**Background**

Mobile network operators need to restore phone coverage after floods and earthquakes, when masts and roads are down. They want an unmanned fixed-wing relay aircraft that takes off and lands vertically, carries a base station and links it to a satellite. A small sheet-metal and light-fabrication firm will build it to order, 40 a year, each fitted out for one customer.

**Goals**

- Carry 25 kg of mission equipment: the base station, a 4.7 kg satellite dish and modem, and about 8 kg of the customer's own. A small steerable camera is also needed.
- Fly 300 km without landing, at 110 km/h.
- Hover for 3 minutes in all per flight.
- Travel in a van with a 3.2 m load floor. Two people assemble it in an hour with hand tools.
- Sell at about €120,000 without mission equipment. Airframe tooling may cost €40,000 in total.

**Constraints**

- Take-off mass under 150 kg, the limit of its licence class. Aim for 100 kg ready to fly without fuel.
- Stand assembled in a field shelter 7 m wide and 5 m deep.
- Base station: 395 x 251 x 142 mm, 12 kg, four M6 threads underneath on 230 x 180 mm, 48 V, 190 W. Its antenna, 140 mm across and 115 mm tall, must look down.
- Dish: 320 mm across, pivot 181 mm above its base, four M4 screws on a 150 mm circle. It needs a cover that radio waves pass.
- Lift supply 88.8 V, to suit the field chargers in use. Hover power 23 kW.
- Loads at full mass: 2.5 g in flight, and three times the weight on landing.
- 200 mm clear under everything but the landing gear.
- Outdoors in rain, -20 to 55 °C.
- The shop's brake and rolls take 2 m. It has no laminating, and nobody trained for it.

# The design

**What the loads come to**

1. I size everything for 140 kg, or 1,373 N. That leaves 10 kg below the licence limit. Four cases matter: steady hover, hover at 1.5 times the weight for control, a 2.5 g pull-up, and a landing at three times the weight.

**How it lifts, and how it cruises**

2. *Separate rotors for lift and a propeller for cruise.* A pure multirotor would draw its hover power for all of the 2.7 hours that 300 km takes, and no battery of this mass holds that. Tilting rotors would save the pusher, but they add tilt drives and bearings that must never fail. Four fixed rotors need neither.

3. *Rotors of 1,372 mm.* At 140 kg the ideal hover power is 13.4 kW (343 N x 9.74 m/s x 4). With about 60% reaching the air, the packs give 22 kW. Rotors of 1,194 mm would need more than 25 kW, and those of 1,300 mm still more than 23. At 1,372 mm each motor works at an estimated 24 N m of its rated 28, with 37 at peak.

4. *Two 12-cell packs in series* give 88.8 V. At 250 A their 22 Ah last 5.3 minutes.

5. *A petrol pusher at the rear of the pod.* An engine in the nose would take the place of dish and camera. At a lift-to-drag ratio of 9, cruise takes 4.7 kW of thrust power, or about 7.3 kW at the crank. The bought 11 kW flat twin covers that and its 1.5 kW generator. At 0.5 kg/kWh and full generator load, 300 km burns about 16.5 litres; the tank holds 18.

**Two booms that do two jobs**

6. *Twin booms, 2 m apart,* carry both rotors and tail. A single tail boom would need separate rotor arms and would stand in the pusher's way. At this spacing the rotor tips pass about 55 mm outside the pod in plan.

7. *Boom section.* At peak, 515 N on a rotor 1,107 mm from its wing bolt gives 570 N m. The 72 x 78 mm tube of 6061-T6 with a 1.4 mm wall has a section modulus of 7.6 cm³, so it sees 75 MPa away from its holes. The 25 mm cable hole between the wing bolts, where bending is greatest, removes the whole top flat, which is only 24 mm wide, so a 1.5 mm doubler is bonded round it. The stress at the hole's edge has to be worked out before release.

8. *The boom parts behind the rear rotor.* In one piece it would be 3.74 m long and miss the van. At y = 2,030 the joint carries tail loads only, and the longer part with its nose cap is 2.74 m.

**A wing without laminate**

9. *Rolled sheet on tube spars.* A carbon sandwich would be lighter, but the shop can't make it, and press dies would eat the tooling budget. Each panel gets one 0.5 mm sheet of 5052 round its leading edge, with ribs inside and stringers under the upper skin. A half wing is 2.66 m long and the rolls take 2 m, so it divides at 1.8 m from the centre.

10. *The joiner decides the alloy.* The wing has 2.4 m². At 2.5 g each panel lifts 1,497 N at 1.34 m from the longeron, which makes 2.01 kN m. The 40 x 10 mm joiner (5.89 cm³) sees 341 MPa with no relief counted. 6061-T6 yields near 275 MPa, so joiner and main spar are 7075-T6, which yields near 480. The outer spar sees about 260 MPa and takes the same alloy for margin. The main spar, 46.4 x 3 mm, reaches about 327 MPa where the joiner ends. A wing must bear 1.5 times this load unbroken, and 7075-T6 breaks near 550. That load makes 512 MPa in the joiner and 491 in the main spar; with walls of 5.5 and 2.3 mm round the same fit they would see 663 and 653.

11. *Control surfaces.* An aileron of 0.093 m² with 85 mm chord needs 1.8 N m at 110 km/h (572 Pa, coefficient 0.4). The elevators and rudders are smaller. The servos are rated at 2.4 N m. A 2.5 g pull-up takes 147 km/h (93 x √2.5) and 3.2 N m, within their peak of 6. Arm and horn are both 38 mm long, so they turn one to one.

**A pod made round its cargo**

12. *Two vacuum-formed ASA halves, 2 mm thick,* meet on the centre plane. Single-sided moulds are cheap, and the crown and belly fall away from the joint so that the halves release. Laser-cut plywood frames and decks carry the load. The nose cover is ASA too, with paint free of metal, so the dish works through it.

13. *The base station* stands on two rails across the payload deck, close over its antenna. An 80 mm fan is rated at 120 m³/h in free air. If half of that gets through the belly's 28 mm inlets, the station's 190 W warm it by about 10 °C. Dish, modem and radios add 170 W, which makes it about 18 °C, and over 70 in the bay on a 55 °C day, before the power unit's losses. Whether the bought units bear that has to be worked out; if not, fan and inlets must grow.

14. *Fire.* A closed bulkhead of 0.5 mm stainless steel on 9 mm plywood parts engine from bay. Aluminium would be lighter, but melts far below the heat of a petrol flame. Petrol leaves by the tank's top through an anti-siphon valve, in one unbroken hose to a pump on the engine's side.

15. *The camera* hangs on four rubber bobbins. Wind of about 8 N acting 10 mm off axis asks 0.08 N m of motors rated at 0.2. The dish has its own drives and sits out of the wind.

**Feet that spring**

16. Two bent bows of 7075-T6, 56 x 16 mm, hold the belly up. The centre of mass lies nearer the rear bow, which takes 65% of a landing, or 1.34 kN a foot. At 388 mm outside the pad that makes 520 N m, and the section at the bolt holes sees about 285 MPa, against a yield near 480. At 12 mm thick it would see 506 and stay bent.

**Cables that come apart with the airframe**

17. Blind-mate connectors at the wing roots join as the panels slide on. Each rotor takes 63 A in hover and 121 A at peak, through 150 A contacts. Slack in the booms lets the boom and tail plugs be mated by hand. The compasses sit in the outer wings, 1.6 m from the nearest lift cable.

**Making 40 a year**

- Skins, most ribs, webs and control surfaces: cut, braked and rolled 5052. Rib flanges are short lands with slits between, so straight bends follow a curved edge without dies.
- Spars and booms: sawn tube; the booms are drilled.
- Tips, hinge blocks, servo mounts and scribed pads: printed PA12, which needs no tooling for shapes that differ from place to place.
- Clamps, saddles, hubs and the ribs that take bolts: milled aluminium.
- Moulds are kept for the pod, cover, hatch, pylon, tank and feet.

**Order of assembly**

1. Build the centre section with tank and firewall.
2. Bond frames, hard points and centre section into the right pod half as it lies in its mould, then close the left half over them.
3. Fit payload deck, bows, nose deck, engine and wing joiners.
4. Build each wing panel on its spar and slide its skin on from the narrow end.
5. Slide the panels onto the joiners and lock their pins.
6. Equip the booms, plug them in and bolt them under the wing. Join the tail.
7. Fit rotors, avionics, dish, camera and packs. Close hatch and cover, then weigh and balance.

Service goes through the nose cover (four latches) and rear hatch (four quarter-turns). Each control surface's servo comes out through its own cover. With base station, filler neck, outlet, straps and front stop out, the tank slides forward into the bay.

**Check against the brief**

- 25 kg of equipment: missed in part. All of it is counted in every load case, but the customer's 8 kg has no bracket in the model: its size, screws and place have to be worked out from each order.
- Base station, dish and camera: met. The first two sit on their given screws, the antenna looks down, and the dish loses about 0.8 dB through its ASA cover. The power unit gives 48 V at 5 A, 240 W for the 190 needed.
- 300 km at 110 km/h: to be tested. The fuel lasts only down to a lift-to-drag ratio of about 8.1, against the 9 assumed; if flight shows less, the tank must grow. The wing needs a lift coefficient of 1.00 there, and stalls near 93 km/h at 1.4. That margin is thin, so the rotors help until cruise speed is reached. In cruise the autopilot restarts them at 102 km/h, a tenth above the stall, on the 1.2 minutes of hover that the packs can spare with a fifth left in them (5.3 x 0.8 - 3). The restart is tried on the ground before the first flight.
- 3 minutes of hover: 5.3 calculated; to be tested at -20 °C.
- 88.8 V: met. 23 kW: to be tested, with 22 kW calculated at 140 kg (13.4 / 0.6). That rests on the guessed 60%, and below 58% it is missed (13.4 / 23), so it must be measured at the final mass.
- Under 150 kg: 140 kg estimated; to be weighed.
- 100 kg without fuel: missed, at an estimated 117 kg before the customer's own 8 kg, and 125 with it. This is the price of sheet metal and formed plastic in place of laminate. No cheap change saves 17 kg, let alone 25: will the buyer accept this mass, if take-off stays under 150 kg?
- Shelter: met, with 6.01 m of 7 over the lights and 4.55 m of 5 over rotor discs and fins.
- Van: met, longest piece 2.74 m of 3.2, with the blades turned across.
- One hour for two: to be tested. Wings, booms and a tail left whole take 20 screws.
- 200 mm clearance: met at rest, with 260 mm under the belly radome before the bows settle. Standing still, that takes under 40 mm (446 N x 388² x 745 / 1.37 x 10⁹ N mm²). On a hard landing they give, and it is less.
- 2.5 g: to be tested. By calculation joiner and spar tubes bear it without yielding, and 1.5 times it unbroken, at 512 MPa (341 x 1.5) and 491 (327 x 1.5) of the 550 at which 7075-T6 breaks. The joiner has only about 7% in hand there, and the bonded joints are to be tested.
- Landing: to be tested. At three times the weight the rear bow sees 285 MPa at the bolt holes, and either bow 438 (285 / 0.65) with all the load on its own two feet; both stay under the yield near 480. Bows of 16 mm are 2.4 times as stiff as bows of 12 (16³ / 12³), so a drop test before the first flight sets how fast the aircraft may come down without passing three times its weight, and the autopilot keeps to that speed. Pads and shell are to be tested.
- Rain, -20 to 55 °C: seals, drains and fan are provided; to be tested, after the sum on the bay's heat.
- 2 m rolls: met, longest skin 1.85 m.
- Price and tooling: not costed. Parts, hours, moulds and the die for the boom tube must be priced against €120,000 and €40,000. Single-sided moulds, braked ribs and printed fittings serve them.
- Balance: laden, the centre of mass lies at an estimated y = 664, against 669 midway between the rotors. Without fuel and the customer's 8 kg it moves back to 703, so equipment that is left out needs ballast in its place.

The buyer's answer on mass, the costing, and the sums on boom hole and bay heat hold up the release of the model that follows, the rotor restart and the drop test its first flight, and the customer's bracket each delivery.

design.py (build123d, millimetres) builds the pieces and their assembly, and ends with product, the parts list, where each made piece names the folder of its shop programs. Its other words: bodies: what moves as one, the first standing still; joins: how the copies of a body hold; joints: a tree, each at 0 in the pose drawn; loops: pins that close a linkage; cables: drawn only; order: each copy with the way it comes from, and how far; show: about six seconds of the product at work; carries: the load of its use; yearly: how many are made in a year; spec: the ratings, loads, sizes and flows of such a product; drives: what moves each axis; tools: tool points with their payload; balances: it walks, flies, swims or balances. Part 1 of 6:

FILE: design.py
"""Lift-plus-cruise VTOL relay aircraft. The nose points to -y, the left wing to +x; y = 0 lies at the front landing bow."""
import math
from bisect import bisect
from collections import defaultdict, namedtuple
from functools import cache
from itertools import accumulate

from build123d import *


SIDES = (1, -1)  # left, right
CUT, KEEP = Mode.SUBTRACT, Mode.INTERSECT
BOND, RIB_GAP, BUTT, NUT_BOND = 0.2, 0.17, 0.08, 0.15  # glue lines: in bores, under skins, at each trimmed edge, and under fittings on the pod
PITCH = {3: 0.5, 4: 0.7, 5: 0.8, 6: 1, 8: 1.25, 30: 1.5}

# Pod: y, half width, belly, widest line, crown, fullness above and below
POD = [(-968, 0, 505, 505, 505, 2.2, 2.4), (-930, 98, 449, 510, 633, 2.2, 2.7), (-860, 160, 423, 514, 736, 2.3, 2.9),
       (-760, 212, 405, 518, 812, 2.3, 3), (-600, 254, 399, 522, 860, 2.3, 3), (-400, 256, 412, 528, 852, 2.4, 3),
       (-150, 236, 433, 550, 813, 2.7, 3), (150, 224, 440, 590, 790, 3.1, 3), (450, 220, 439, 620, 789, 4, 3),
       (750, 220, 440, 625, 792, 4, 3), (1000, 210, 446, 630, 777, 3.2, 3), (1080, 200, 458, 634, 769, 3, 2.9),
       (1200, 172, 494, 640, 753, 2.8, 2.7), (1290, 126, 544, 646, 730, 2.5, 2.4), (1345, 78, 590, 650, 707, 2.2, 2.2)]
NOSE_Y, NOSE_Z, POD_END, COWL_END = POD[0][0], POD[0][2], 1080, 1340
POD_WALL, COVER_WALL, BULKHEAD_T = 2, 2, 0.5
KEEL_DRAFT, KEEL_ROUND, FLANGE_DRAFT = 0.035, 10, 0.022  # crown, belly and flange fall away from the centre plane, where the halves part
KEEL_STRAP = (44, 1.5, -540, 995)  # over the halves' joint: width, thickness, front and rear end
# Where each shoulder flows out of the pod: y, and degrees above the widest line; from ahead of the wing over the top and back underneath
SHOULDER = [(160, 16), (275, 28), (395, 49), (630, 54), (850, 53), (1000, 45), (1062, 30), (1030, 10), (900, -2), (700, -7), (470, -5), (260, 4)]
STUB_X, SHOULDER_SINK, SHOULDER_TAIL_R, SHOULDER_SWEEP, DRAFT = 283, 1, 7, 24, 5
SEAM = [(-1000, 530), (-430, 530), (266, 728), (290, 824)]  # y, z of the cover's seam on the centre plane
SEAM_BENDS, SEAL_W, SEAL_T, FLANGE, FLANGE_R, COVER_GAP = (500, 45), 15, 8, 24, 8, 5.5
HATCH_Y, HATCH_SIZE, HATCH_MOUTH, HATCH_T, HATCH_GAP = 765, (308, 520, 60), (272, 450, 14), 1.8, 2
HATCH_STUDS = [(s * 85, y) for y in (523, 1007) for s in SIDES]
SIDE_LATCH_Y, SIDE_LATCH_Z, TOP_LATCH_X, TOP_LATCH_Y, LATCH_REACH = -780, 527, 80, 313, 48.8
GNSS_Y, FILLER_Y, DOME_Y, DOME_D, DOME_Z, DOME_WAIST_Z, DOME_WALL = 368, 468, 168, 284, 260, 392, 2
ROD_ANTENNA, VENT_AT = (140, 540), (80, 1190)
COVER_PIN_AT, COVER_PIN_GAP, BRIDGE, COLLAR_Z, DOME_SCREW_Z = (40, 767), 1, (116, 36, 2, 6), 422, 430  # bridge: width, length, roof and bosses

# Inside the pod
DECK_Z, PLY, THICK_PLY, DECK_HALF = 480, 4, 6, 168
DECK_TOP = DECK_Z + PLY
FRAME_YS, FRAME_CAP, FRAME_TAB, TAB_W = (-636, -333, 380, 700), (300, 30), 50, 30
FIREWALL_T = 9
FIREWALL_Y = POD_END - BULKHEAD_T - FIREWALL_T
SIDE_X, TRAY_Z, TRAY_YS, TRAY_WAIST, TRAY_END_W = 130, 692, (540, 816), (565, 745), 140
TRAY_TOP = TRAY_Z + PLY
TANK_SIZE, TANK_Y, TANK_WALL, TANK_STRAPS = (244, 410, 200), 620, 3, (-70, 142)
PACK_SIZE, PACK_AT = (112, 128, 180), (56, 912)
STATION_SIZE, STATION_Y, STATION_HOLES, RAIL = (251, 395, 142), 168, (230, 180), 15
RAIL_SCREWS, STOP_SIZE, PACK_SOCKET_Y, PLUG_H = (284, STATION_HOLES[1]), (200, 14, 9), 38, 24
RAIL_FRAME_YS = [STATION_Y + s * (STATION_HOLES[1] / 2 + 15) for s in SIDES[::-1]]  # beside the rails' nuts
TANK_STOP_W, TANK_STOP_SCREWS, TANK_OUTLET = 24, [(s * 70, 404) for s in SIDES], (-85, 170)
FAN_SIZE, FAN_GRID, FAN_Y, AIR_DUCT = (80, 25), 71.5, -698, (130, 114, 1.5)
AIR_INLETS, AIR_OUTLETS = ([(s * 45, y + k * 37) for s in SIDES for k in (-1, 0, 1)] for y in (FAN_Y, 917))
DRAINS, SWITCH_AT = [(s * 28, y) for s in SIDES for y in (540, 740)], (120, 540)
LOOM_CLIP_YS, LOOM_CLIP_Z, LOOM_CLIP_H = (30, 300), 600, 15
BOARD_SIZE, BOARD_AT, STANDOFF, HEADER_H = (140, 100, 1.6), (80, -103), 12, 8.5
BOARD_HOLES = [(x, s * 45) for x in (-65, 0, 65) for s in SIDES]
BOARD_POSTS = [(BOARD_AT[0] + x, BOARD_AT[1] + y) for x, y in BOARD_HOLES]
BOARD_PLUGS = {"supply": (-45, -38), "backup": (-18, -38), "fan": (14, -41), "camera": (52, -41), "right servos": (-56, 33), "right radio": (-41, 33),
               "autopilot": (-22, 33), "contactor": (-1, 33), "engine": (21, 33), "left radio": (41, 33), "left servos": (56, 33)}
DISH_Y, DISH_Z, DISH_D, DISH_POSE = -565, 665, 320, 35
# Cased units, each with a foot at either side
Case, CASE_FOOT = namedtuple("Case", "size at"), 3
POWER_UNIT = Case((140, 110, 55), (-80, -110))
MODEM = Case((140, 110, 50), (-80, -260))
RADIOS = [Case((60, 90, 32), (x, -275)) for x in (45, 120)]
BACKUP = Case((120, 44, 40), (80, -185))
AUTOPILOT = Case((110, 60, 28), (0, 574))
REGULATORS = {s: Case((44, 36, 18), (s * 98, 592)) for s in SIDES}
DISTRIBUTOR = Case((140, 100, 50), (0, 722))
ENGINE_UNIT = Case((64, 34, 24), (0, 796))
GIMBAL_UNIT = Case((50, 36, 16), (105, -690))
PUMP = Case((70, 40, 36), (0, -115))  # on the engine's side of the bulkhead, from the crankshaft's axis

# Landing bows
BOW_YS, BOW_Z, BOW_W, BOW_T, BOW_TIP_W = (-10, 1030), 427, 56, 16, 22
BOW_FLAT, BOW_R, BOW_SLANT, BOW_LEG, BOW_TAPER_Z = 260, 315, 85, 36, 350
FOOT, FOOT_INSET = [(20, 0), (30, 18), (28, 50), (24, 85), (22.5, 108)], 2  # radius and height; its axis lies inboard of the bow's end
GEAR_BOLTS = [(x, y) for x in (-90, 90) for y in (-15, 15)]
FOOT_X = BOW_FLAT / 2 + BOW_R + BOW_SLANT * math.cos(math.radians(45))
BOW_END_Z = BOW_Z - BOW_R - BOW_SLANT * math.sin(math.radians(45)) - BOW_LEG

# Flying surfaces: span, leading edge and chord at root and tip; thickness and camber by chord; the flap's nose radius and hinge height
Panel = namedtuple("Panel", "root tip root_edge tip_edge root_chord tip_chord thick camber nose hinge_z")
WING = Panel(295, 2950, 480, 555, 520, 270, 0.16, 0.03, 14, 6.6)
TAILPLANE = Panel(-925, 925, 2720, 2720, 320, 320, 0.095, 0, 8.5, 0)
FIN = Panel(655, 1075, 2640, 2985, 520, 320, 0.09, 0, 8.5, 0)
WING_Z, WING_BREAK, WING_TIP, FIN_TIP = 708, 1800, 50, 25
SKIN, EDGE = 0.5, 1.2
LAND, LAND_R, LAND_SLIT, LAND_STEP = 12, 0.6, 2, 0.06  # flanges of ribs and webs: width, inner radius, slits and their step by the root of the chord
TIP_WALL = 2.5  # of the printed tips and fairings
FLAP, FLAP_WALL, FLAP_EDGE, FLAP_GAP, PLUG_T = 85, 0.4, 1, 1.5, 3  # hinge to trailing edge, sheet, trailing edge, gap and plug at each end
ROLLED_R, CREASE_R = 10.4, 4.4  # a flap's nose that is slimmer than the rolls is two arcs and a crease
AILERON_SPAN, ELEVATOR_SPAN, RUDDER_SPAN = (1840, 2930), (12, 912), (692, 1064)
AILERON_HORN, ELEVATOR_HORN, RUDDER_HORN = 2200, 720, 775
AILERON_POSE = {1: 0, -1: 20}
WEB_Y, SERVO_Y, ARM = -22, -65, 38  # from the hinge line
SERVO_LUGS, LUG_T, SERVO_LEAD = [(-14, -15.5), (-14, 35.5), (-47.5, 10)], 2.5, (-32, -10, -5)  # from the servo's shaft
SERVO_BAY = (-54, 10, -89, -23)  # from the horn
KNUCKLES = {WING: (20, (0.3, 0.7)), TAILPLANE: (14, (0.3, 0.7)), FIN: (14, (0.5,))}  # inner hinges: diameter, places along the flap
# Spars and ribs
SPAR, REAR_SPAR = (636, 10), (830, 10)
Tube = namedtuple("Tube", "d wall length")
JOINER, REAR_JOINER = Tube(40, 10, 1200), Tube(20, 2, 1000)
JOINER_FLOAT, COLLAR_RIM = 3, 9  # the joiners pass freely through the longerons, and are bonded to them by collars
STRINGER, STRINGER_CHORDS, OUTER_STRINGER_CHORD = (8, 0.8), (0.22, 0.36, 0.47, 0.58, 0.7), 0.43  # angles under the upper skins: leg and wall, places by chord
SHORT_STRINGER, LONG_STRINGER, STRINGER_STARTS = 686, 776, (304, 1010, 1830)
MAIN_SPAR, REAR_SLEEVE, OUTER_SPAR = Tube(46.4, 3, WING_BREAK - WING.root), Tube(23, 1.3, 730), Tube(30, 2, 1400)
TAIL_SPAN = 2069.2  # between the tail booms' outer walls
TAIL_SPAR, TAIL_DOWEL, FRONT_POST, REAR_POST = Tube(20, 1.5, TAIL_SPAN), Tube(14, 1, TAIL_SPAN), Tube(16, 1.5, 335), Tube(16, 1.5, 440)
INNER_RIBS, OUTER_RIBS, TAIL_RIBS, FIN_RIBS = (410, 525, 640, 755, 875, 1260, 1520), (2080, 2360, 2630, 2886), (150, 400, 640, 860), (655, 845, 960)
RIB_T, BOOM_RIB_T = 12, 15
ROOT_PINS, BREAK_PIN = [(556, 10), (925, 6)], (770, 10)
PIN_BUSH_D, PIN_FLANGE, ISOLATOR_BUSH_D, ISOLATOR_FLANGE = 10, 1.5, 14, 3  # flanged bushes in the plywood, so that what is screwed up tight bears on metal
LOOM_Y, LOOM_Z, LOOM_HOLES, AILERON_LOOM = 722, 12, (700, 744), (684, 10)
LOOM_SLOT = (92, 22, 8)  # in the ribs that the lift cables pass
COMPASS_AT, COMPASS_T = (713, 8), 8  # on rib K, 1600 from the nearest lift cable
TAIL_SPAR_Y, TAIL_DOWEL_Y, TAIL_LOOM_Y, POST_YS, POST_Z = 2805, 2760, 2842, (2870, 2935), 525

# Booms
BOOM_X, BOOM_Z, BOOM_W, BOOM_H, BOOM_R = 1000, 616, 72, 78, 24
BOOM_WALL = 1.4
BOOM_YS = (-680, 2030, 3060)  # nose, joint, end
SPIGOT, SPIGOT_SCREWS, SPIGOT_SCARF = (BOOM_W - 2 * (BOOM_WALL + BOND), BOOM_H - 2 * (BOOM_WALL + BOND), 2, 200), (1975, 2010), 10  # the scarf leads it into the boom
SPIGOT_R = BOOM_R - BOOM_WALL - BOND
TAIL_PLUG = (1955, SPIGOT[2] - SPIGOT[1] / 2)
BOOM_BOLTS, SADDLE_BLOCK, SADDLE_TOP, SADDLE_T, NUT_BLOCK_H = (545, 792), (54, 48), 80, 20, 13
BOOM_LOOM_Y, DOUBLER, BOOM_PLUG_Z, BOOM_PLUG_H = 615, (90, 1.5, 58), 684, 14  # doubler: length, wall, degrees round each corner of the boom
CONNECTOR = (90, 24, 6)
BOOM_PLUG_X = BOOM_X - (BOOM_RIB_T + CONNECTOR[1]) / 2
BOLT_SEATS = (33, 23)  # above the chord
CLAMP_W, CLAMP_T, CLAMP_TOP, CLAMP_SCREW_X, CLAMP_SLIT = 90, 8, 46, 40.5, 1
# Pylon: y, width, skirt and top from the boom's axis, and fullness of its corners; it swells out of the boom's own section
PYLON = [(286, 81.6, -17, 42.8, 2.6), (297, 84, -21, 48, 3.1), (315, 87, -25, 57, 4), (350, 90, -28, 70, 5.5), (410, 91, -29, 79, 7), (500, 91, -29, 85, 7), (620, 90, -28, 92, 7),
         (760, 88, -27, 98, 7), (880, 86, -26, 97, 7), (950, 85, -24, 85, 6), (1005, 83, -21, 62, 4), (1036, 81.4, -16, 42.6, 2.6)]
PYLON_FEATHER, PYLON_SKIRT_W, PYLON_DRAFT = (282, 75.4, -15.5, 39.8, 2.45), 81.4, 0.025  # its front edge runs out onto the boom
PYLON_ROOM = [(325, 30), (375, 60), (510, 74), (525, 110), (850, 110), (870, 74), (945, 68), (1010, 30)]  # y, z of the hollow for saddles and plug
VENTRAL, VENTRAL_TIP, VENTRAL_RIBS = Panel(0, 112, 2635, 2712, 445, 340, 0.09, 0, 0, 0), 15, (0, 44)  # downward from the boom

# Lift units
ROTOR_YS, ROTOR_D, ROTOR_PITCH = (-562, 1900), 1372, 432
ROTOR_POSE = {(1, 0): -16, (1, 1): 0, (-1, 0): 0, (-1, 1): 0}
MOTOR_D, MOTOR_H, MOTOR_CLAMPS, MOTOR_PCD, HUB_PCD, PLATE_T = 112, 96, 52, 60, 30, 4
ESC_OFFSET, ESC_CLAMPS, ESC_SIZE, ESC_SCREWS, ESC_TRAY_T, ESC_SKIRT = 224, 79, (62, 160, 56), 50, 2, 26
GROMMET_OFFSET = 362
HUB_T, BLADE_ROOT_T, HUB_PLATE_T, BLADE_BOLT = 14, 14, 6, 44
SHOULDER_D, SHOULDER_L, SHOULDER_THREAD = 10, 25, 13  # shoulder screw ISO 7379, M8

# Engine
ENGINE_Z, ISOLATOR_H, ENGINE_PLATE_T = 650, 20, 5
ENGINE_Y = POD_END + ISOLATOR_H + ENGINE_PLATE_T
ISOLATORS = [(x, z) for x in (-95, 95) for z in (-60, 60)]
ENGINE_BOLTS = [(x, z) for x in (-50, 50) for z in (-50, 50)]
FIREWALL_WAYS = [(-30, 78), (30, 78), (-70, -103), (70, -103)]  # generator, engine loom, petrol, pump lead
COWL_SCREWS, COWL_FLANGE = [(145, 710), (160, 548)], 3
INTAKE_Y, THROTTLE_Z, CYLINDER_Y, EXHAUST_X, FLANGE_Y = 80, 68, 112, 70, 258
EXHAUST, EXHAUST_BEND, PORT_Z, PORT_SCREWS, GASKET_T, PORT_FLANGE_T = Tube(22, 1, 0), (44, 44, 40), -46, 38, 0.8, 3
SILENCER, SILENCER_Y, TAIL_PIPE = Tube(56, 0.6, 184), 185, (24, 30, 75)  # tail pipes: diameter, x, reach below its axis
BAFFLE, BAFFLE_T, BAFFLE_R, BAFFLE_SCREW_Z = (98, 152, -50, 38, 43.5), 0.8, 1.6, 22  # from the cylinder's axis: x, x, y, y, half height
SCOOP, SCOOP_WALL = [(1084, 204, 242), (1110, 165, 230), (1140, 112, 190), (1163, 88, BAFFLE[1])], 1.5  # y, inner and outer side
PUSHER_D, PUSHER_PITCH, PUSHER_HUB, PUSHER_PCD = 762, 400, 28, 40

# Camera gimbal
GIMBAL_Y, PAN_Z, PAN_H, TILT_Z, BALL_D, BALL_W = -815, 396, 26, 318, 106, 84
PAN_POSE, TILT_POSE, DAMPER_H, DAMPER_GRID, GIMBAL_HOLE = -90, 30, 15, 84, 76
TILT_MOTOR_T, YOKE_W, YOKE_MOUTH = 18, 134, 20  # the ball goes in from the front, so many degrees from below
YOKE = [(-54, 108, 100, 20), (-24, YOKE_W, 126, 17), (-16, YOKE_W, 136, 10), (21, YOKE_W, 136, 10), (45, 102, 104, 12), (46, 84, 84, 9), (PAN_Z - TILT_Z, 84, 84, 9)]  # z from the tilt axis, width, depth, corner


# ---------------------------------------------------------------- features
def block(x0, x1, y0, y1, z0, z1, r=0, mode=Mode.ADD, along=Axis.Z):
    """A block between its faces; r rounds the edges along one axis, or all of them."""
    (x0, x1), (y0, y1), (z0, z1) = sorted((x0, x1)), sorted((y0, y1)), sorted((z0, z1))
    solid = Solid.make_box(x1 - x0, y1 - y0, z1 - z0, Plane((x0, y0, z0)))
    if r:
        solid = solid.fillet(r, solid.edges().filter_by(along) if along else solid.edges())
    add(solid, mode=mode, clean=False)


def boss(d, a, b, mode=Mode.ADD):
    way = Vector(b) - Vector(a)
    add(Solid.make_cylinder(d / 2, way.length, Plane(a, z_dir=way)), mode=mode)


def bore(d, a, b):
    boss(d, a, b, CUT)


Drilled = namedtuple("Drilled", "at along d depth tap", defaults=(False,))


def drill(holes):
    """Drilled and tapped holes, each from its mouth."""
    add([Solid.make_cylinder(h.d / 2, h.depth + h.d / 2, Plane(Vector(h.at) - Vector(h.along) * h.d / 2, z_dir=h.along)) for h in holes], mode=CUT)


def with_cores(holes):
    """The holes, and the core drill's run-out under each thread."""
    return [*holes, *(h._replace(d=round(h.d - PITCH[h.d], 1), depth=h.depth + 3.5 * PITCH[h.d]) for h in holes if h.tap)]


def turned(profile, mode=Mode.ADD):
    """Revolves (radius, z) about Z."""
    revolve(Face(Wire.make_polygon([(r, 0, z) for r, z in profile])), Axis.Z, mode=mode)


def ring(bore_d, d, z0, z1, mode=Mode.ADD):
    turned([(bore_d / 2, z0), (d / 2, z0), (d / 2, z1), (bore_d / 2, z1)], mode)


def holes_at(points, d):
    with Locations(*points):
        Circle(d / 2, mode=CUT)


def window(x, y, w, h, r):
    with Locations((x, y)):
        RectangleRounded(w, h, r, mode=CUT)


def circle_of(d, count, start=0):
    return [(d / 2 * math.cos(a), d / 2 * math.sin(a)) for a in (math.radians(start + 360 * k / count) for k in range(count))]


def grid_of(w, h, x=0, y=0):
    return [(x + i * w / 2, y + j * h / 2) for i in SIDES for j in SIDES]


def plate(sketch, t):
    with BuildPart() as part:
        extrude(sketch, t, dir=(0, 0, 1))
    return part.part


def lathe_piece(profile):
    with BuildPart() as part:
        turned(profile)
    return part.part


def sleeve(bore_d, d, z0, z1):
    with BuildPart() as part:
        ring(bore_d, d, z0, z1)
    return part.part


def tube(size):
    return sleeve(size.d - 2 * size.wall, size.d, 0, size.length)


def mirrored(piece, about=Plane.YZ):
    with BuildPart() as part:
        add(piece.mirror(about))
    return part.part


def blend(rows, x):
    """The row at x on smooth curves through the given rows."""
    k = min(max(bisect([r[0] for r in rows], x) - 1, 0), len(rows) - 2)

    def slope(i, c):
        a, b, d = rows[max(i - 1, 0)], rows[i], rows[min(i + 1, len(rows) - 1)]
        if a is b or b is d:
            return (d[c] - a[c]) / (d[0] - a[0])
        g, h = b[0] - a[0], d[0] - b[0]
        return ((b[c] - a[c]) / g * h + (d[c] - b[c]) / h * g) / (g + h)

    a, b = rows[k], rows[k + 1]
    h = b[0] - a[0]
    t = (x - a[0]) / h
    return [(1 + 2 * t) * (1 - t) ** 2 * a[c] + t * (1 - t) ** 2 * h * slope(k, c) + t * t * (3 - 2 * t) * b[c] + t * t * (t - 1) * h * slope(k + 1, c) for c in range(1, len(a))]


def curve(points, closed=False):
    return Edge.make_spline([Vector(p) for p in points], periodic=closed, parameters=list(range(len(points) + closed)))


def lines(*points):
    return [Edge.make_line(a, b) for a, b in zip(points, points[1:])]


# ---------------------------------------------------------------- the pod's surface
POD_ROWS = [(math.sqrt(r[0] - NOSE_Y), *r[1:]) for r in POD]


def pod_row(y):
    return blend(POD_ROWS, math.sqrt(y - NOSE_Y))


def keel_drop(x):
    return KEEL_DRAFT * (math.hypot(x, KEEL_ROUND) - KEEL_ROUND)


def pod_level(x, y, z):
    """1 on the skin, less inside."""
    w, low, mid, high, above, below = pod_row(y)
    h, n = (high - mid, above) if z > mid else (mid - low, below)
    return (abs(x / w) ** n + abs((z - mid) / (h - keel_drop(x))) ** n) ** (1 / n)


def pod_normal(p):
    return Vector(*(pod_level(*(Vector(p) + d)) - pod_level(*(Vector(p) - d)) for d in (Vector(0.02, 0, 0), Vector(0, 0.02, 0), Vector(0, 0, 0.02)))).normalized()


def crown(x, y):
    w, _, mid, high, n, _ = pod_row(y)
    return Vector(x, y, mid + (high - mid - keel_drop(x)) * (1 - abs(x / w) ** n) ** (1 / n))


def belly(x, y):
    w, low, mid, _, _, n = pod_row(y)
    return Vector(x, y, mid - (mid - low - keel_drop(x)) * (1 - abs(x / w) ** n) ** (1 / n))


def flank(side, y, z):
    w, low, mid, high, above, below = pod_row(y)
    h, n = (high - mid, above) if z > mid else (mid - low, below)
    return Vector(side * w * (1 - abs((z - mid) / (h - keel_drop(w))) ** n) ** (1 / n), y, z)


def pod_point(y, angle):
    w, low, mid, high, above, below = pod_row(y)
    c, s = math.cos(math.radians(angle)), math.sin(math.radians(angle))
    h, n = (high - mid, above) if s > 0 else (mid - low, below)
    r = (abs(c) ** n + abs(s) ** n) ** (-1 / n)
    return w * r * c, y, mid + (h - keel_drop(w * r * c)) * r * s


def pod_section(y, inset=0.0, flat=0):
    fine = [pod_point(y, 180 * k / 400 - 90) for k in range(401)]
    run = [0, *accumulate(math.dist(a, b) for a, b in zip(fine, fine[1:]))]
    half = []
    for k in range(20):
        s = run[-1] * (k + 0.5) / 20
        i = bisect(run, s) - 1
        p = Vector(fine[i]) + (Vector(fine[i + 1]) - Vector(fine[i])) * ((s - run[i]) / (run[i + 1] - run[i]))
        p -= pod_normal(p) * inset
        half.append((p.X, y + inset * flat if flat else p.Y, p.Z))
    return half + [(-x, v, z) for x, v, z in half[::-1]]


@cache
def pod_body(inset=0.0, count=36):
    first, last = 0.9, POD_ROWS[-1][0]
    return Solid.make_loft([Wire([curve(pod_section(NOSE_Y + (first + (last - first) * k / count) ** 2, inset, {0: 1, count: -0.5}.get(k, 0)), closed=True)]) for k in range(count + 1)])


def seam_z(y):
    (y0, z0), (y1, z1) = next(pair for pair in zip(SEAM, SEAM[1:]) if y <= pair[1][0])
    return z0 + (z1 - z0) * (y - y0) / (y1 - y0)


@cache
def above_seam(lift, whole=False):
    """All that lies more than lift above the cover's seam; true for the right half, or for the whole pod."""
    ways = [(Vector(0, *b) - Vector(0, *a)).normalized() for a, b in zip(SEAM, SEAM[1:])]
    normals = [Vector(0, -d.Z, d.Y) for d in ways]
    points = [Vector(0, *p) + (a + b) * (lift / (1 + a.dot(b))) for p, a, b in zip(SEAM, normals[:1] + normals, normals + normals[-1:])]
    face = Face(Wire.make_polygon([*points, (0, points[-1].Y, 950), (0, points[0].Y, 950)]))
    for corner, r in zip(points[1:], SEAM_BENDS):
        face = face.fillet_2d(r - lift, [face.vertices().sort_by_distance(corner)[0]])
    outward = Vector(-1, FLANGE_DRAFT, -FLANGE_DRAFT) * 400
    if whole:
        return (half := Solid.extrude(face, outward)).fuse(half.mirror(Plane.YZ))
    return Solid.extrude(Pos(-outward) * face, outward * 2)


@cache
def bay_mouth():
    """The opening inside the pod's flange, in plan."""
    side = [(flank(1, y, seam_z(y)).X - FLANGE * k, y) for y, k in ((-910, 1.7), (-850, 1.3), (-750, 1.1), (-600, 1), (-430, 1), (-250, 1), (-60, 1), (120, 1), (252, 1))]
    points = [(-x, y) for x, y in side[::-1]] + [(0, NOSE_Y + FLANGE + 4)] + side
    face = Face(Wire([Edge.make_spline([Vector(p) for p in points]), *lines(points[-1], (140, 273), (-140, 273), points[0])]))
    return face.fillet_2d(6, face.vertices())


def on_pod(p, toward):
    """A place on the skin: z points out of it, x toward the given way."""
    n = pod_normal(p)
    return Plane(p, x_dir=Vector(toward) - n * n.dot(Vector(toward)), z_dir=n)


LATCH_SEATS = [on_pod(flank(s, SIDE_LATCH_Y, SIDE_LATCH_Z - 26), (0, 0, 1)) for s in SIDES] + [on_pod(crown(s * TOP_LATCH_X, TOP_LATCH_Y), (0, -1, 0)) for s in SIDES]
KEEPER_SEATS = [on_pod(flank(s, SIDE_LATCH_Y, SIDE_LATCH_Z + 22), (0, 0, 1)) for s in SIDES] + [on_pod(crown(s * TOP_LATCH_X, TOP_LATCH_Y - LATCH_REACH), (0, -1, 0)) for s in SIDES]
STUD_SEATS = [on_pod(crown(x, y), (1, 0, 0)) for x, y in HATCH_STUDS]
GNSS_SEAT = on_pod(crown(0, GNSS_Y), (1, 0, 0)).offset(1.2)
SWITCH_SEAT = on_pod(flank(-1, *SWITCH_AT), (0, 0, 1))
CLIP_SEATS = {s: [on_pod(flank(s, y, LOOM_CLIP_Z), (0, 1, 0)).offset(-POD_WALL - NUT_BOND) for y in LOOM_CLIP_YS] for s in SIDES}
LIP = Vector(0, *SEAM[3]) - Vector(0, *SEAM[2])  # the pod's wall behind the cover
PIN_SEATS = [Plane(Vector(s * COVER_PIN_AT[0], *SEAM[2]) + LIP * ((COVER_PIN_AT[1] - SEAM[2][1]) / LIP.Z), z_dir=(0, LIP.Z, -LIP.Y)).offset(FLANGE_DRAFT * COVER_PIN_AT[0] - COVER_PIN_GAP) for s in SIDES]
UP, DOWN, FORE, AFT, LEFT, RIGHT = (0, 0, 1), (0, 0, -1), (0, -1, 0), (0, 1, 0), (1, 0, 0), (-1, 0, 0)


# ---------------------------------------------------------------- aerofoils
def station(panel, s):
    """Leading edge and chord at span s."""
    t = (s - panel.root) / (panel.tip - panel.root)
    return panel.root_edge + t * (panel.tip_edge - panel.root_edge), panel.root_chord + t * (panel.tip_chord - panel.root_chord)


def naca(panel, u, side):
    """Height of a NACA four-digit section, by chord."""
    half = 5 * panel.thick * (0.2969 * math.sqrt(u) - 0.126 * u - 0.3516 * u ** 2 + 0.2843 * u ** 3 - 0.1036 * u ** 4)
    return panel.camber * (1 - ((u - 0.4) / (0.4 if u < 0.4 else 0.6)) ** 2) + side * half


def height(panel, s, y, side, inset=0.0):
    edge, chord = station(panel, s)
    u = (y - edge) / chord
    slope = (naca(panel, u + 1e-4, side) - naca(panel, u, side)) / 1e-4
    return chord * naca(panel, u, side) + side * (EDGE / 2 * u - inset * math.hypot(1, slope))


CHORD_STEPS = [(k / 16) ** 2 for k in range(17)]


def foil(panel, s, side, inset=0.0):
    """Points of one face from the leading to the trailing edge."""
    edge, chord = station(panel, s)
    sweep = (panel.tip_edge - panel.root_edge) / (panel.tip - panel.root)
    points = [Vector(s, edge + inset * math.hypot(1, sweep), 0)]
    for u in (*CHORD_STEPS[1:-1], 1 - 7 / chord * (inset > SKIN)):
        n = Vector(0, -side * (naca(panel, u + 1e-4, side) - naca(panel, u, side)) / 1e-4, side).normalized()
        shift = n if u < 1 else Vector(0, 0, 1 / n.Z)
        points.append(Vector(s, edge + u * chord, height(panel, s, edge + u * chord, side)) - shift * inset * math.hypot(1, sweep * n.Y))
    return points


def foil_wire(panel, s, inset=0.0, shrink=(1, 1)):
    edge, chord = station(panel, s)
    centre = edge + 0.6 * chord
    upper, lower = ([Vector(s, centre + (p.Y - centre) * shrink[0], p.Z * shrink[1] + side * EDGE / 2 * u * (1 - shrink[1])) for p, u in zip(foil(panel, s, side, inset), CHORD_STEPS)] for side in SIDES)
    points = upper[::-1] + lower[1:]
    return Wire([curve(points), *lines(points[-1], points[0])])


def panel_body(panel, a, b, inset=0.0):
    return Solid.make_loft([foil_wire(panel, s, inset) for s in (a, b)], ruled=True)


def hinge_plane(panel, s):
    """On the hinge line at span s: x along the hinge, y toward the trailing edge."""
    sweep = math.atan2(sum(station(panel, panel.tip)) - sum(station(panel, panel.root)), panel.tip - panel.root)
    place = Pos(s, sum(station(panel, s)) - FLAP / math.cos(sweep), panel.hinge_z) * Rot(0, 0, math.degrees(sweep)) * Rot(-math.degrees(math.atan2(panel.hinge_z, FLAP)), 0, 0)
    return Plane(place)


def hinge_length(panel, span):
    return (hinge_plane(panel, span[1]).origin - hinge_plane(panel, span[0]).origin).length


def plan_face(panel, s, x0, x1, y0, y1, r=0):
    """A rectangle in the chord plane, measured from the hinge line at span s."""
    hinge = hinge_plane(panel, s)
    face = Face(Wire.make_polygon([(x0, y0), (x1, y0), (x1, y1), (x0, y1)]))
    return Plane((hinge.origin.X, hinge.origin.Y, 0), x_dir=hinge.x_dir, z_dir=UP) * (face.fillet_2d(r, face.vertices()) if r else face)


def through(face, reach=100):
    return Solid.extrude(Pos(0, 0, -reach) * face, (0, 0, 2 * reach))


def cove(panel):
    """How far ahead of the hinge the skins end."""
    return -0.55 * panel.nose


def servo_bay(panel, s, inset=0.0):
    """The opening in the skin through which a servo is changed."""
    x0, x1, y0, y1 = SERVO_BAY
    x0, x1 = (x0, x1) if s > 0 else (-x1, -x0)
    return plan_face(panel, s, x0 + inset, x1 - inset, y0 + inset, y1 - inset, 5 - inset)


# ---------------------------------------------------------------- pod
FOOT_ROWS = [(k / len(SHOULDER), *SHOULDER[k % len(SHOULDER)]) for k in range(-2, len(SHOULDER) + 3)]


def shoulder_point(turn, out):
    """turn: the share of the way round the wing's root, from its leading edge; out: 0 on the pod, 1 at the wing."""
    u, side = math.sin(math.pi * turn) ** 2, math.copysign(1, math.sin(2 * math.pi * turn))
    blunt = math.sqrt(2 * SHOULDER_TAIL_R * WING.root_chord * (1 - u)) * u ** 30
    root = Vector(STUB_X, WING.root_edge + u * WING.root_chord + SHOULDER_TAIL_R * u ** 30, WING_Z + WING.root_chord * naca(WING, u, side) + side * blunt)
    foot = Vector(pod_point(*blend(FOOT_ROWS, turn)))
    normal = pod_normal(foot)
    foot -= normal * SHOULDER_SINK
    across_pod = root - foot - normal * normal.dot(root - foot)
    flare = Vector(1, math.tan(math.radians(SHOULDER_SWEEP)) * (1 - 2 * u), -math.tan(math.radians(DRAFT)) * math.tanh(8 * math.sin(2 * math.pi * turn)))
    poles = foot, foot + across_pod * (0.55 - 0.42 * max(normal.Z, 0) ** 2), root - flare * 36, root
    return sum((pole * (math.comb(3, k) * out ** k * (1 - out) ** (3 - k)) for k, pole in enumerate(poles)), Vector())


def shoulder_ring(out, inset=0.0, count=64):
    points = []
    for turn in (k / count for k in range(count)):
        p = shoulder_point(turn, out)
        n = (shoulder_point(turn, out + 1e-3) - p).cross(shoulder_point(turn + 1e-4, out) - shoulder_point(turn - 1e-4, out)).normalized()
        points.append(p - (n if out < 1 else Vector(0, n.Y, n.Z) / (1 - n.X ** 2)) * inset)
    return points


@cache
def shoulder_body(inset=0.0):
    """The right one. It starts deep inside the pod and runs on past the wing's root, as its mould does."""
    rings = [shoulder_ring(k / 10, inset) for k in range(11)]
    rings.append([Vector(STUB_X + 11, p.Y, p.Z) for p in (b + (b - a) * (11 / (b.X - a.X)) for a, b in zip(*rings[-2:]))])
    rings.insert(0, [Vector(60, p.Y, WING_Z + (p.Z - WING_Z) / 2) for p in rings[0]])
    inner, *wires = (Wire([curve([(-p.X, p.Y, p.Z) for p in ring[40:] + ring[:40]], closed=True)]) for ring in rings)
    return Solid(Shell([Face(inner), *Shell.make_loft([inner, wires[0]], ruled=True).faces(), *Shell.make_loft(wires).faces(), Face(wires[-1])])).fix()


@cache
def pod_form(inset=0.0):
    """The pod under the cover's seam, true for the right half."""
    with BuildPart() as part:
        add(pod_body(inset))
        add(above_seam(-inset), mode=CUT)
        fillet(part.faces().sort_by(SortBy.AREA)[-1].inner_wires()[0].edges(), FLANGE_R - 1.1 * inset)  # the sheet thins in this corner
        add(shoulder_body(inset))
    return part.part


@cache
def cover_form(inset=0.0):
    return pod_body(inset) & above_seam(COVER_GAP, True)


def hatch_outline(size):
    with BuildSketch() as sketch:
        with Locations((0, HATCH_Y)):
            RectangleRounded(*size)
    return sketch.face()


def into(seat, d, depth=5):
    return Drilled(tuple(seat.origin), tuple(-seat.z_dir), d, depth)


POD_HOLES = [*(into(seat, 3.2) for seat in LATCH_SEATS), *(into(seat, 8.2) for seat in STUD_SEATS), *(Drilled(tuple(belly(x, y + v) - Vector(0, 0, 1)), UP, 7, 6) for y in BOW_YS for x, v in GEAR_BOLTS),
             *(Drilled(tuple(seat.origin), tuple(seat.z_dir), 10.6, 5) for seat in PIN_SEATS), *(Drilled(tuple(belly(*spot) - Vector(0, 0, 3)), UP, 28, 9) for spot in AIR_INLETS + AIR_OUTLETS),
             *(Drilled(tuple(belly(*spot)), UP, 6, 4) for spot in DRAINS)]
SWITCH_HOLE = into(SWITCH_SEAT, 12.2)
ROD_ANTENNA_HOLE = Drilled(tuple(belly(*ROD_ANTENNA) - Vector(0, 0, 3)), UP, 12.2, 12)
SEAM_OPENINGS = [Drilled(tuple(crown(0, GNSS_Y)), DOWN, 16.4, 8), Drilled(tuple(crown(0, FILLER_Y)), DOWN, 30.2, 8), Drilled((0, NOSE_Y, NOSE_Z), AFT, 10.2, 8),
                 Drilled(tuple(belly(0, DOME_Y)), UP, 16.2, 8), Drilled(tuple(belly(0, GIMBAL_Y)), UP, GIMBAL_HOLE, 20)]


@cache
def pod_half():
    with BuildPart() as part:
        add(pod_form())
        add(pod_form(POD_WALL), mode=CUT)
        block(BUTT - STUB_X, -BUTT, -1000, POD_END - BULKHEAD_T - BUTT, 300, 900, mode=KEEP)
        add(through(bay_mouth(), 1000) & above_seam(-POD_WALL - 3), mode=CUT)
        extrude(Pos(0, 0, 720) * hatch_outline(HATCH_MOUTH), 100, dir=UP, mode=CUT)
        drill([*SEAM_OPENINGS, *POD_HOLES])
    return part.part


@cache
def make_left_pod_shell():
    with BuildPart() as part:
        add(pod_half().mirror(Plane.YZ))
        drill([ROD_ANTENNA_HOLE])
    return part.part


@cache
def make_right_pod_shell():
    with BuildPart() as part:
        add(pod_half())
        drill([SWITCH_HOLE])
    return part.part


KEEL_HOLES = [h for h in SEAM_OPENINGS if h.at[1] == DOME_Y]


def keel_floor(beyond=0):
    """Rows of three points across the keel strap's underside."""
    w, _, front, rear = KEEL_STRAP
    inside, ys = pod_body(POD_WALL + BOND), [front - beyond + (rear - front + 2 * beyond) * k / 56 for k in range(57)]
    return [[Vector(x, y, min(p.Z for p, _ in inside.find_intersection_points(Axis((x, y, 0), UP)))) for x in (-w / 2, 0, w / 2)] for y in ys]


@cache
def make_keel_strap():
    sections = []
    for lower in keel_floor():
        upper = [p + Vector(0, 0, KEEL_STRAP[1]) for p in lower]
        sections.append(Face(Wire([curve(lower), *lines(lower[2], upper[2]), curve(upper[::-1]), *lines(upper[0], lower[0])])))
    with BuildPart() as part:
        loft(sections)
        drill(KEEL_HOLES)
    return part.part


def over_keel(y):
    """What crosses the keel strap is notched up to here."""
    return belly(KEEL_STRAP[0] / 2, y).Z + POD_WALL + KEEL_STRAP[1] + 0.7


@cache
def make_rear_bulkhead():
    with BuildSketch() as sketch:
        add(Face(Wire([curve([(x, z - ENGINE_Z) for x, _, z in pod_section(POD_END - BULKHEAD_T)], closed=True)])))
        holes_at(ISOLATORS, 6.6)
        holes_at(FIREWALL_WAYS, 12)
        holes_at([(s * x, z - ENGINE_Z) for s in SIDES for x, z in COWL_SCREWS], 3.4)
        holes_at(case_screws(PUMP), 4.5)
    return plate(sketch.sketch, BULKHEAD_T)


KEEPER_HOLES = [into(seat, 3.2) for seat in KEEPER_SEATS]


@cache
def make_radome_cover():
    with BuildPart() as part:
        add(cover_form())
        add(pod_body(COVER_WALL), mode=CUT)
        drill(KEEPER_HOLES)
    return part.part


@cache
def make_cover_bridge():
    """Bonded under the cover's rear edge."""
    w, length, roof, t = BRIDGE
    centre = (PIN_SEATS[0].origin + PIN_SEATS[1].origin) / 2
    face = Plane(centre, x_dir=LEFT, z_dir=-PIN_SEATS[0].z_dir)
    with BuildPart() as part:
        add(face * Solid.make_box(w, 40, length, Plane((-w / 2, -9, t))))
        add(pod_body(COVER_WALL + NUT_BOND), mode=KEEP)
        add(face * Solid.make_box(w + 2, 50, length, Plane((-w / 2 - 1, -15, t + 4))) & pod_body(COVER_WALL + NUT_BOND + roof), mode=CUT)
        for seat in PIN_SEATS:
            boss(17, seat.origin, seat.offset(-t - 1).origin)
            bore(15, seat.offset(-t).origin, seat.offset(-t - 5).origin)
        drill([into(seat, 6.2, t + 1) for seat in PIN_SEATS])
    return part.part


@cache
def make_cover_seal():
    with BuildPart() as part:
        add(pod_body(-0.4))
        add(above_seam(0, True), mode=KEEP)
        add(above_seam(SEAL_T, True), mode=CUT)
        add(pod_body(SEAL_W - 0.4), mode=CUT)
        drill([into(seat, 18, SEAL_T) for seat in PIN_SEATS])
    return part.part


HATCH_HOLES = [into(seat.offset(HATCH_T + HATCH_GAP), 8.2) for seat in STUD_SEATS]


@cache
def make_rear_hatch():
    with BuildPart() as part:
        extrude(Pos(0, 0, 720) * hatch_outline(HATCH_SIZE), 100, dir=UP)
        add(pod_body(-HATCH_GAP - HATCH_T), mode=KEEP)
        add(pod_body(-HATCH_GAP), mode=CUT)
        drill(HATCH_HOLES)
    return part.part


@cache
def make_hatch_seal():
    w, length, r = HATCH_SIZE
    with BuildPart() as part:
        extrude(Pos(0, 0, 720) * (hatch_outline(HATCH_SIZE) - hatch_outline((w - 20, length - 20, r - 10))), 100, dir=UP)
        add(pod_body(-HATCH_GAP), mode=KEEP)
        add(pod_body(), mode=CUT)
    return part.part


def scoop_section(y, inner, outer, grow=0.0):
    with BuildSketch(across(y)) as sketch:
        with Locations(((inner + outer) / 2, ENGINE_Z)):
            RectangleRounded(outer - inner + 3.5 * grow, 2 * (BAFFLE[4] + grow), 12 + grow)
    return sketch.sketch.face()


@cache
def make_left_cowl():
    with BuildPart() as part:
        add(pod_body())
        block(0.2, 300, POD_END, COWL_END, 400, 900, mode=KEEP)
        add(pod_body(1.8).split(Plane.XZ.offset(-POD_END - COWL_FLANGE), Keep.BOTTOM), mode=CUT)
        block(-128, 128, POD_END - 1, POD_END + 4, 505, 742, 40, CUT, Axis.Y)
        for x, z in COWL_SCREWS:
            bore(3.4, (x, POD_END, z), (x, POD_END + 12, z))
            bore(8, (x, POD_END + COWL_FLANGE, z), (x, COWL_END, z))
        # cylinder window, opening round the silencer, and the scoop that rams air into the cylinder's baffle
        block(100, 300, ENGINE_Y + CYLINDER_Y - 50, ENGINE_Y + CYLINDER_Y + 70, ENGINE_Z - 60, ENGINE_Z + 60, 22, CUT, Axis.X)
        block(-120, 120, 1180, 1400, 400, 575, 20, CUT)
        loft([scoop_section(*row, SCOOP_WALL) for row in SCOOP])
        loft([scoop_section(*row) for row in SCOOP], mode=CUT)
        bore(62, (0, ENGINE_Y + INTAKE_Y, 700), (0, ENGINE_Y + INTAKE_Y, 800))
        bore(24.2, (*VENT_AT, 700), (*VENT_AT, 800))
    return part.part


@cache
def make_right_cowl():
    return mirrored(make_left_cowl())


@cache
def make_cowl_vent():
    return lathe_piece([(10, -8), (12, -8), (12, 8), (29, 38), (29, 41), (27, 41), (10, 9)])


# ---------------------------------------------------------------- skins
Skin = namedtuple("Skin", "panel span flap side windows holes")  # side: the face that has the windows


def skin_hole(s, y, side, d):
    return Drilled((s, y, height(WING, s, y, side) + 3 * side), (0, 0, -side), d, 8)


def loom_window():
    with BuildSketch() as sketch:
        with Locations((BOOM_PLUG_X, LOOM_Y)):
            RectangleRounded(CONNECTOR[1] + 1, CONNECTOR[0] + 1, CONNECTOR[2])
    return sketch.face()


INNER_SKIN = Skin(WING, (WING.root, WING_BREAK), False, -1, [loom_window()],
                  [*(skin_hole(BOOM_X, y, side, d) for y in BOOM_BOLTS for side, d in ((1, 16), (-1, 27))), skin_hole(WING_BREAK - RIB_T / 2, BREAK_PIN[0], -1, 9.5)])
OUTER_SKIN = Skin(WING, (WING_BREAK + 0.5, WING.tip), True, -1, [servo_bay(WING, AILERON_HORN)], [])
TAIL_SKIN = Skin(TAILPLANE, TAILPLANE[:2], True, -1, [servo_bay(TAILPLANE, s * ELEVATOR_HORN) for s in SIDES], [])
FIN_SKIN = Skin(FIN, FIN[:2], True, 1, [servo_bay(FIN, RUDDER_HORN)], [])
VENTRAL_SKIN = Skin(VENTRAL, VENTRAL[:2], False, 1, [], [])


def skin_section(panel, s):
    outer, inner = (foil(panel, s, 1, inset)[::-1] + foil(panel, s, -1, inset)[1:] for inset in (0, SKIN))
    return Face(Wire([curve(outer), *lines(outer[-1], inner[-1]), curve(inner), *lines(inner[0], outer[0])]))


def wrapped(skin):
    """One sheet round the leading edge."""
    with BuildPart() as part:
        loft([skin_section(skin.panel, skin.span[0] + BUTT + (skin.span[1] - skin.span[0] - 2 * BUTT) * k / 5) for k in range(6)])
        if skin.flap:
            add(through(plan_face(skin.panel, skin.span[0], -200, 2200, cove(skin.panel), 200)), mode=CUT)
        for opening in skin.windows:
            extrude(opening, 100, dir=(0, 0, skin.side), mode=CUT)
        if skin.holes:
            drill(skin.holes)
    return part.part


@cache
def make_left_inner_wing_skin():
    return wrapped(INNER_SKIN)


@cache
def make_right_inner_wing_skin():
    return mirrored(make_left_inner_wing_skin())


@cache
def make_left_outer_wing_skin():
    return wrapped(OUTER_SKIN)


@cache
def make_right_outer_wing_skin():
    return mirrored(make_left_outer_wing_skin())


@cache
def make_tailplane_skin():
    return wrapped(TAIL_SKIN)


@cache
def make_ventral_fin_skin():
    return wrapped(VENTRAL_SKIN)


@cache
def make_left_fin_skin():
    return wrapped(FIN_SKIN)


@cache
def make_right_fin_skin():
    return mirrored(make_left_fin_skin(), Plane.XY)


def inboard(panel, depth):
    """Along the trailing edge, so far toward the root."""
    along = hinge_plane(panel, panel.tip).x_dir
    return along * (-depth / along.X)


def tip_spigot(panel, depth):
    """It slides into the open end of the skin."""
    return Solid.extrude(Face(foil_wire(panel, panel.tip, SKIN + RIB_GAP)), inboard(panel, depth))


def hinge_block(panel, a, b, faces, cap=None, reach=-45):
    """Bonded into the skin from span a to b; behind this it has the full section and carries a flap's pivot. faces: (span, way to the flap)."""
    with BuildPart() as part:
        add(panel_body(panel, a, b) & through(plan_face(panel, a, -200, 200, cove(panel) + 0.5, 200)))
        add((tip_spigot(panel, b - a) if cap else panel_body(panel, a, b, SKIN + RIB_GAP)) & through(plan_face(panel, a, -200, 200, reach, 20)))
        for s, way in faces:
            add(through(plan_face(panel, s, 0, way * 200, WEB_Y - 2, 200)), mode=CUT)
        if cap:
            add(cap)
        for s, way in faces:
            hinge = hinge_plane(panel, s)
            bore(4.3, hinge.origin + hinge.x_dir * way, hinge.origin - hinge.x_dir * way * 10)
    return part.part


def end_sections(panel, length):
    """Span and shrinkage of the sections through a rounded tip."""
    return [(panel.tip + length * math.sin(a), (0.72 + 0.28 * math.cos(a), 0.1 + 0.9 * math.cos(a))) for a in map(math.radians, (0, 20, 40, 58, 74))]


def rounded_end(panel, length):
    return Solid.make_loft([foil_wire(panel, s, shrink=shrink) for s, shrink in end_sections(panel, length)])


def hollow(panel, share, depth, *sections):
    """Cores out a printed piece from its spigot through the sections, as far back as a share of the chord."""
    wires = []
    for s, (along, up) in sections:
        edge, chord = station(panel, s)
        ys, centre = [edge + chord * (0.07 + (share - 0.07) * k / 6) for k in range(7)], edge + 0.6 * chord
        upper, lower = ([Vector(s, centre + (y - centre) * along, height(panel, s, y, side) * up - side * TIP_WALL) for y in ys] for side in SIDES)
        wires.append(Wire([curve(upper), *lines(upper[-1], lower[-1]), curve(lower[::-1]), *lines(lower[0], upper[0])]))
    add(Solid.make_loft([Pos(inboard(panel, depth)) * wires[0], *wires], ruled=True), mode=CUT)


def tip_cap(panel, span, length):
    s = panel.tip
    with BuildPart() as part:
        add(hinge_block(panel, s - 40, s, [(span[1], -1)], rounded_end(panel, length), -400))
        hollow(panel, 0.58, 41, *end_sections(panel, length)[:3])
    return part.part


LIGHT_AT = (WING.tip + WING_TIP * math.sin(math.radians(74)), 640, 3)


@cache
def make_left_wing_tip():
    with BuildPart() as part:
        add(tip_cap(WING, AILERON_SPAN, WING_TIP))
        bore(6.2, (WING.tip, *LIGHT_AT[1:]), (WING.tip + WING_TIP, *LIGHT_AT[1:]))
    return part.part


@cache
def make_right_wing_tip():
    return mirrored(make_left_wing_tip())


@cache
def make_position_light():
    return lathe_piece([(0, -12), (3, -12), (3, 0), (6, 0), (6, 4), (4, 8), (0, 9)])


@cache
def make_fin_tip():
    return tip_cap(FIN, RUDDER_SPAN, FIN_TIP)


@cache
def make_left_aileron_hinge_block():
    return hinge_block(WING, WING_BREAK + THICK_PLY, AILERON_SPAN[0] + 10, [(AILERON_SPAN[0], 1)], reach=-30)


@cache
def make_right_aileron_hinge_block():
    return mirrored(make_left_aileron_hinge_block())


@cache
def make_rudder_hinge_block():
    return hinge_block(FIN, FIN.root, RUDDER_SPAN[0] + 12, [(RUDDER_SPAN[0], 1)])


@cache
def make_elevator_hinge_block():
    return hinge_block(TAILPLANE, -ELEVATOR_SPAN[0] - 4, ELEVATOR_SPAN[0] + 4, [(s * ELEVATOR_SPAN[0], s) for s in SIDES])


@cache
def make_tailplane_end_fairing():
    s, end = TAILPLANE.tip, BOOM_X - BOOM_W / 2
    with BuildPart() as part:
        add(hinge_block(TAILPLANE, s - 16, s, [(ELEVATOR_SPAN[1], -1)], panel_body(TAILPLANE, s, end), -400))
        hollow(TAILPLANE, 0.64, end - s + 8, (end - 4, (1, 1)))
        for y, d in ((TAIL_SPAR_Y, TAIL_SPAR.d + 0.3), (TAIL_DOWEL_Y, TAIL_DOWEL.d + 0.3), (TAIL_LOOM_Y, 20)):
            bore(d, (s - 20, y, 0), (end, y, 0))
    return part.part


@cache
def make_ventral_fin_tip():
    s = VENTRAL.tip
    with BuildPart() as part:
        add(rounded_end(VENTRAL, VENTRAL_TIP))
        add(tip_spigot(VENTRAL, 10) & through(plan_face(VENTRAL, s, -200, 200, -500, 50)))
        hollow(VENTRAL, 0.8, 11, *end_sections(VENTRAL, VENTRAL_TIP)[:3])
    return part.part


# ---------------------------------------------------------------- control surfaces
def flap_arcs(nose):
    """Centre, radius, and the angles from straight ahead at which each arc of a flap's nose starts and ends, from below to above."""
    flank = math.pi / 2 + math.asin(nose / math.hypot(FLAP, FLAP_EDGE / 2)) - math.atan2(FLAP_EDGE / 2, FLAP)
    if nose >= ROLLED_R:
        return [(Vector(), nose, -flank, flank)]
    y, z = (ROLLED_R - nose) * math.cos(flank), (ROLLED_R - nose) * math.sin(flank)
    crease = math.asin(z / (ROLLED_R - CREASE_R))
    return [(Vector(0, y, z), ROLLED_R, -flank, -crease), (Vector(0, y - z / math.tan(crease), 0), CREASE_R, -crease, crease), (Vector(0, y, -z), ROLLED_R, crease, flank)]

def flap_section(nose, inset=0.0):
    """Round about the hinge, then straight to the trailing edge."""
    arcs = [[centre + Vector(0, -math.cos(a), math.sin(a)) * (r - inset) for a in (first, (first + last) / 2, last)] for centre, r, first, last in flap_arcs(nose)]
    end, half = (FLAP, FLAP_EDGE / 2 - inset) if inset <= FLAP_WALL else (FLAP * (1 - (inset + 0.1) / (nose - FLAP_EDGE / 2)), EDGE / 2)
    return Face(Wire([*(Edge.make_three_point_arc(*arc) for arc in arcs), *lines(arcs[-1][2], (0, end, half), (0, end, -half), arcs[0][0])]))


def flap_length(panel, span):
    return hinge_length(panel, span) - 2 * (FLAP_GAP + PLUG_T)


def knuckle_holes(panel, span):
    d, shares = KNUCKLES[panel]
    return [Drilled((share * flap_length(panel, span), -panel.nose - 2, 0), AFT, d, panel.nose + 2) for share in shares]


def flap(panel, span):
    with BuildPart() as part:
        extrude(flap_section(panel.nose), flap_length(panel, span), dir=LEFT)
        extrude(flap_section(panel.nose, FLAP_WALL), flap_length(panel, span), dir=LEFT, mode=CUT)
        drill(knuckle_holes(panel, span))
    return part.part


def flap_plug(panel):
    with BuildPart() as part:
        extrude(flap_section(panel.nose), PLUG_T, dir=RIGHT)
        extrude(flap_section(panel.nose, FLAP_WALL + 0.15), 12, dir=LEFT)
        bore(4.1, (-PLUG_T, 0, 0), (9, 0, 0))
    return part.part


def knuckle(panel):
    """Bonded into a flap's nose."""
    with BuildPart() as part:
        extrude(flap_section(panel.nose), 12, both=True)
        block(-12, 12, 0, FLAP, -20, 20, mode=CUT)
        extrude(flap_section(panel.nose, FLAP_WALL + 0.15), 12, both=True)
        boss(KNUCKLES[panel][0] - 0.3, (0, -20, 0), (0, 50, 0), KEEP)
        block(-3.1, 3.1, -20, 5.2, -20, 20, mode=CUT)
        bore(4.1, (-12, 0, 0), (12, 0, 0))
    return part.part


@cache
def make_hinge_bracket():
    with BuildPart() as part:
        block(-15, 15, WEB_Y + SKIN + 0.1, WEB_Y + 4, -7, 7, 2, along=Axis.Y)
        with BuildSketch(Plane.YZ):
            Polygon((WEB_Y + 2, -3.7), (0, -1.5), (0, 1.5), (WEB_Y + 2, 3.7), align=None)
            Circle(4.5)
        extrude(amount=2.5, both=True)
        bore(4.3, (-3, 0, 0), (3, 0, 0))
    return part.part


def horn(panel):
    with BuildPart() as part:
        with BuildSketch(Plane.YZ):
            Polygon((-4, -ARM + 3), (4, -ARM - 3), (40, -panel.nose * 0.6), (3, -panel.nose + 2), align=None)
            with Locations((0, -ARM)):
                Circle(5.5)
        extrude(amount=3.5, both=True)
        extrude(Pos(-13, 0, 0) * flap_section(panel.nose, -3), 26, dir=LEFT)
        extrude(Pos(-15, 0, 0) * flap_section(panel.nose, -0.1), 30, dir=LEFT, mode=CUT)
        extrude(Face(Wire.make_polygon([(-20, 3, 0), (-20, 45, 0), (-20, 45, -50), (-20, -10, -50), (-20, -10, -panel.nose - 5), (-20, 3, -panel.nose - 5)])), 40, dir=LEFT, mode=KEEP)
        bore(4, (4, 0, -ARM), (-4, 0, -ARM))
    return part.part


@cache
def make_aileron():
    return flap(WING, AILERON_SPAN)


@cache
def make_elevator():
    return flap(TAILPLANE, ELEVATOR_SPAN)


@cache
def make_rudder():
    return flap(FIN, RUDDER_SPAN)


@cache
def make_aileron_end_plug():
    return flap_plug(WING)


@cache
def make_tail_end_plug():
    return flap_plug(FIN)


@cache
def make_aileron_horn():
    return horn(WING)


@cache
def make_tail_horn():
    return horn(FIN)


@cache
def make_aileron_knuckle():
    return knuckle(WING)


@cache
def make_tail_knuckle():
    return knuckle(FIN)


@cache
def make_threaded_insert():
    return sleeve(3, 4, -4, 0)


Flanged = namedtuple("Flanged", "web lands")  # lands: where each bend starts and ends, clockwise round the web, and its angle


def flanged(plan):
    """A web of sheet with its lands bent up."""
    with BuildPart() as part:
        extrude(plan.web, SKIN, dir=UP)
        lands = []
        for a, b, angle in plan.lands:
            turns = [math.radians(angle * k / 2) for k in range(3)]
            outer, inner = ([Vector(r * math.sin(t), LAND_R + SKIN - r * math.cos(t)) for t in turns] for r in (LAND_R + SKIN, LAND_R))
            leg = Vector(math.cos(turns[2]), math.sin(turns[2])) * (LAND - LAND_R - SKIN)
            section = Wire([Edge.make_three_point_arc(*outer), *lines(outer[2], outer[2] + leg, inner[2] + leg, inner[2]), Edge.make_three_point_arc(*inner), *lines(inner[0], (-1.2, SKIN), (-1.2, 0), outer[0])])
            lands.append(Solid.extrude(Plane(a, x_dir=Vector(UP).cross(b - a), z_dir=b - a) * Face(section), b - a))
        add(lands)
    return part.part


def web(panel, span):
    """The channel ahead of a flap: its lands point aft, and its y down.."""
    def edge(s, side, y):
        p = hinge_plane(panel, s).from_local_coords((0, y, side * panel.nose))
        return panel.nose + side * (height(panel, p.X, p.Y, side, SKIN + RIB_GAP) - p.Z)

    lands = []
    for side in SIDES:
        lean = max(math.atan2(edge(s, side, WEB_Y) - edge(s, side, WEB_Y + LAND), LAND) for s in span)
        ends = [Vector(x, -side * (edge(s, side, WEB_Y) - (LAND_R + SKIN) * math.tan(math.pi / 4 + lean / 2))) for x, s in zip((0, hinge_length(panel, span)), span)]
        lands.append((*ends[::-side], 90 + math.ceil(2 * math.degrees(lean)) / 2))
    return Flanged(Face(Wire.make_polygon([p for land in lands for p in land[:2]][::-1])), lands)


@cache
def make_left_aileron_web():
    return flanged(web(WING, AILERON_SPAN))


@cache
def make_right_aileron_web():
    return mirrored(make_left_aileron_web())


@cache
def make_elevator_web():
    return flanged(web(TAILPLANE, ELEVATOR_SPAN))


@cache
def make_rudder_web():
    return flanged(web(FIN, RUDDER_SPAN))


def servo_mount(panel, s):
    """Bonded to both skins and the web ahead of the flap."""
    x0, _, y0, _ = SERVO_BAY
    with BuildPart() as part:
        block(x0 - 6, -6, y0 - 5, WEB_Y - 0.1, -40, 40)
        block(x0, 0, y0, 0, -41, LUG_T / 2, mode=CUT)
        block(-42.4, 0, SERVO_Y - 10.4, SERVO_Y + 30.4, -41, 41, mode=CUT)
        block(SERVO_LEAD[0] - 7, SERVO_LEAD[0] + 7, y0 - 6, y0 + 1, -10, 1, 2, CUT, Axis.Y)
        drill([Drilled((x, SERVO_Y + y, LUG_T / 2), UP, 4, 6) for x, y in SERVO_LUGS])
        add(hinge_plane(panel, s).location.inverse() * panel_body(panel, s - 100, s + 100, SKIN + RIB_GAP), mode=KEEP)
    return part.part
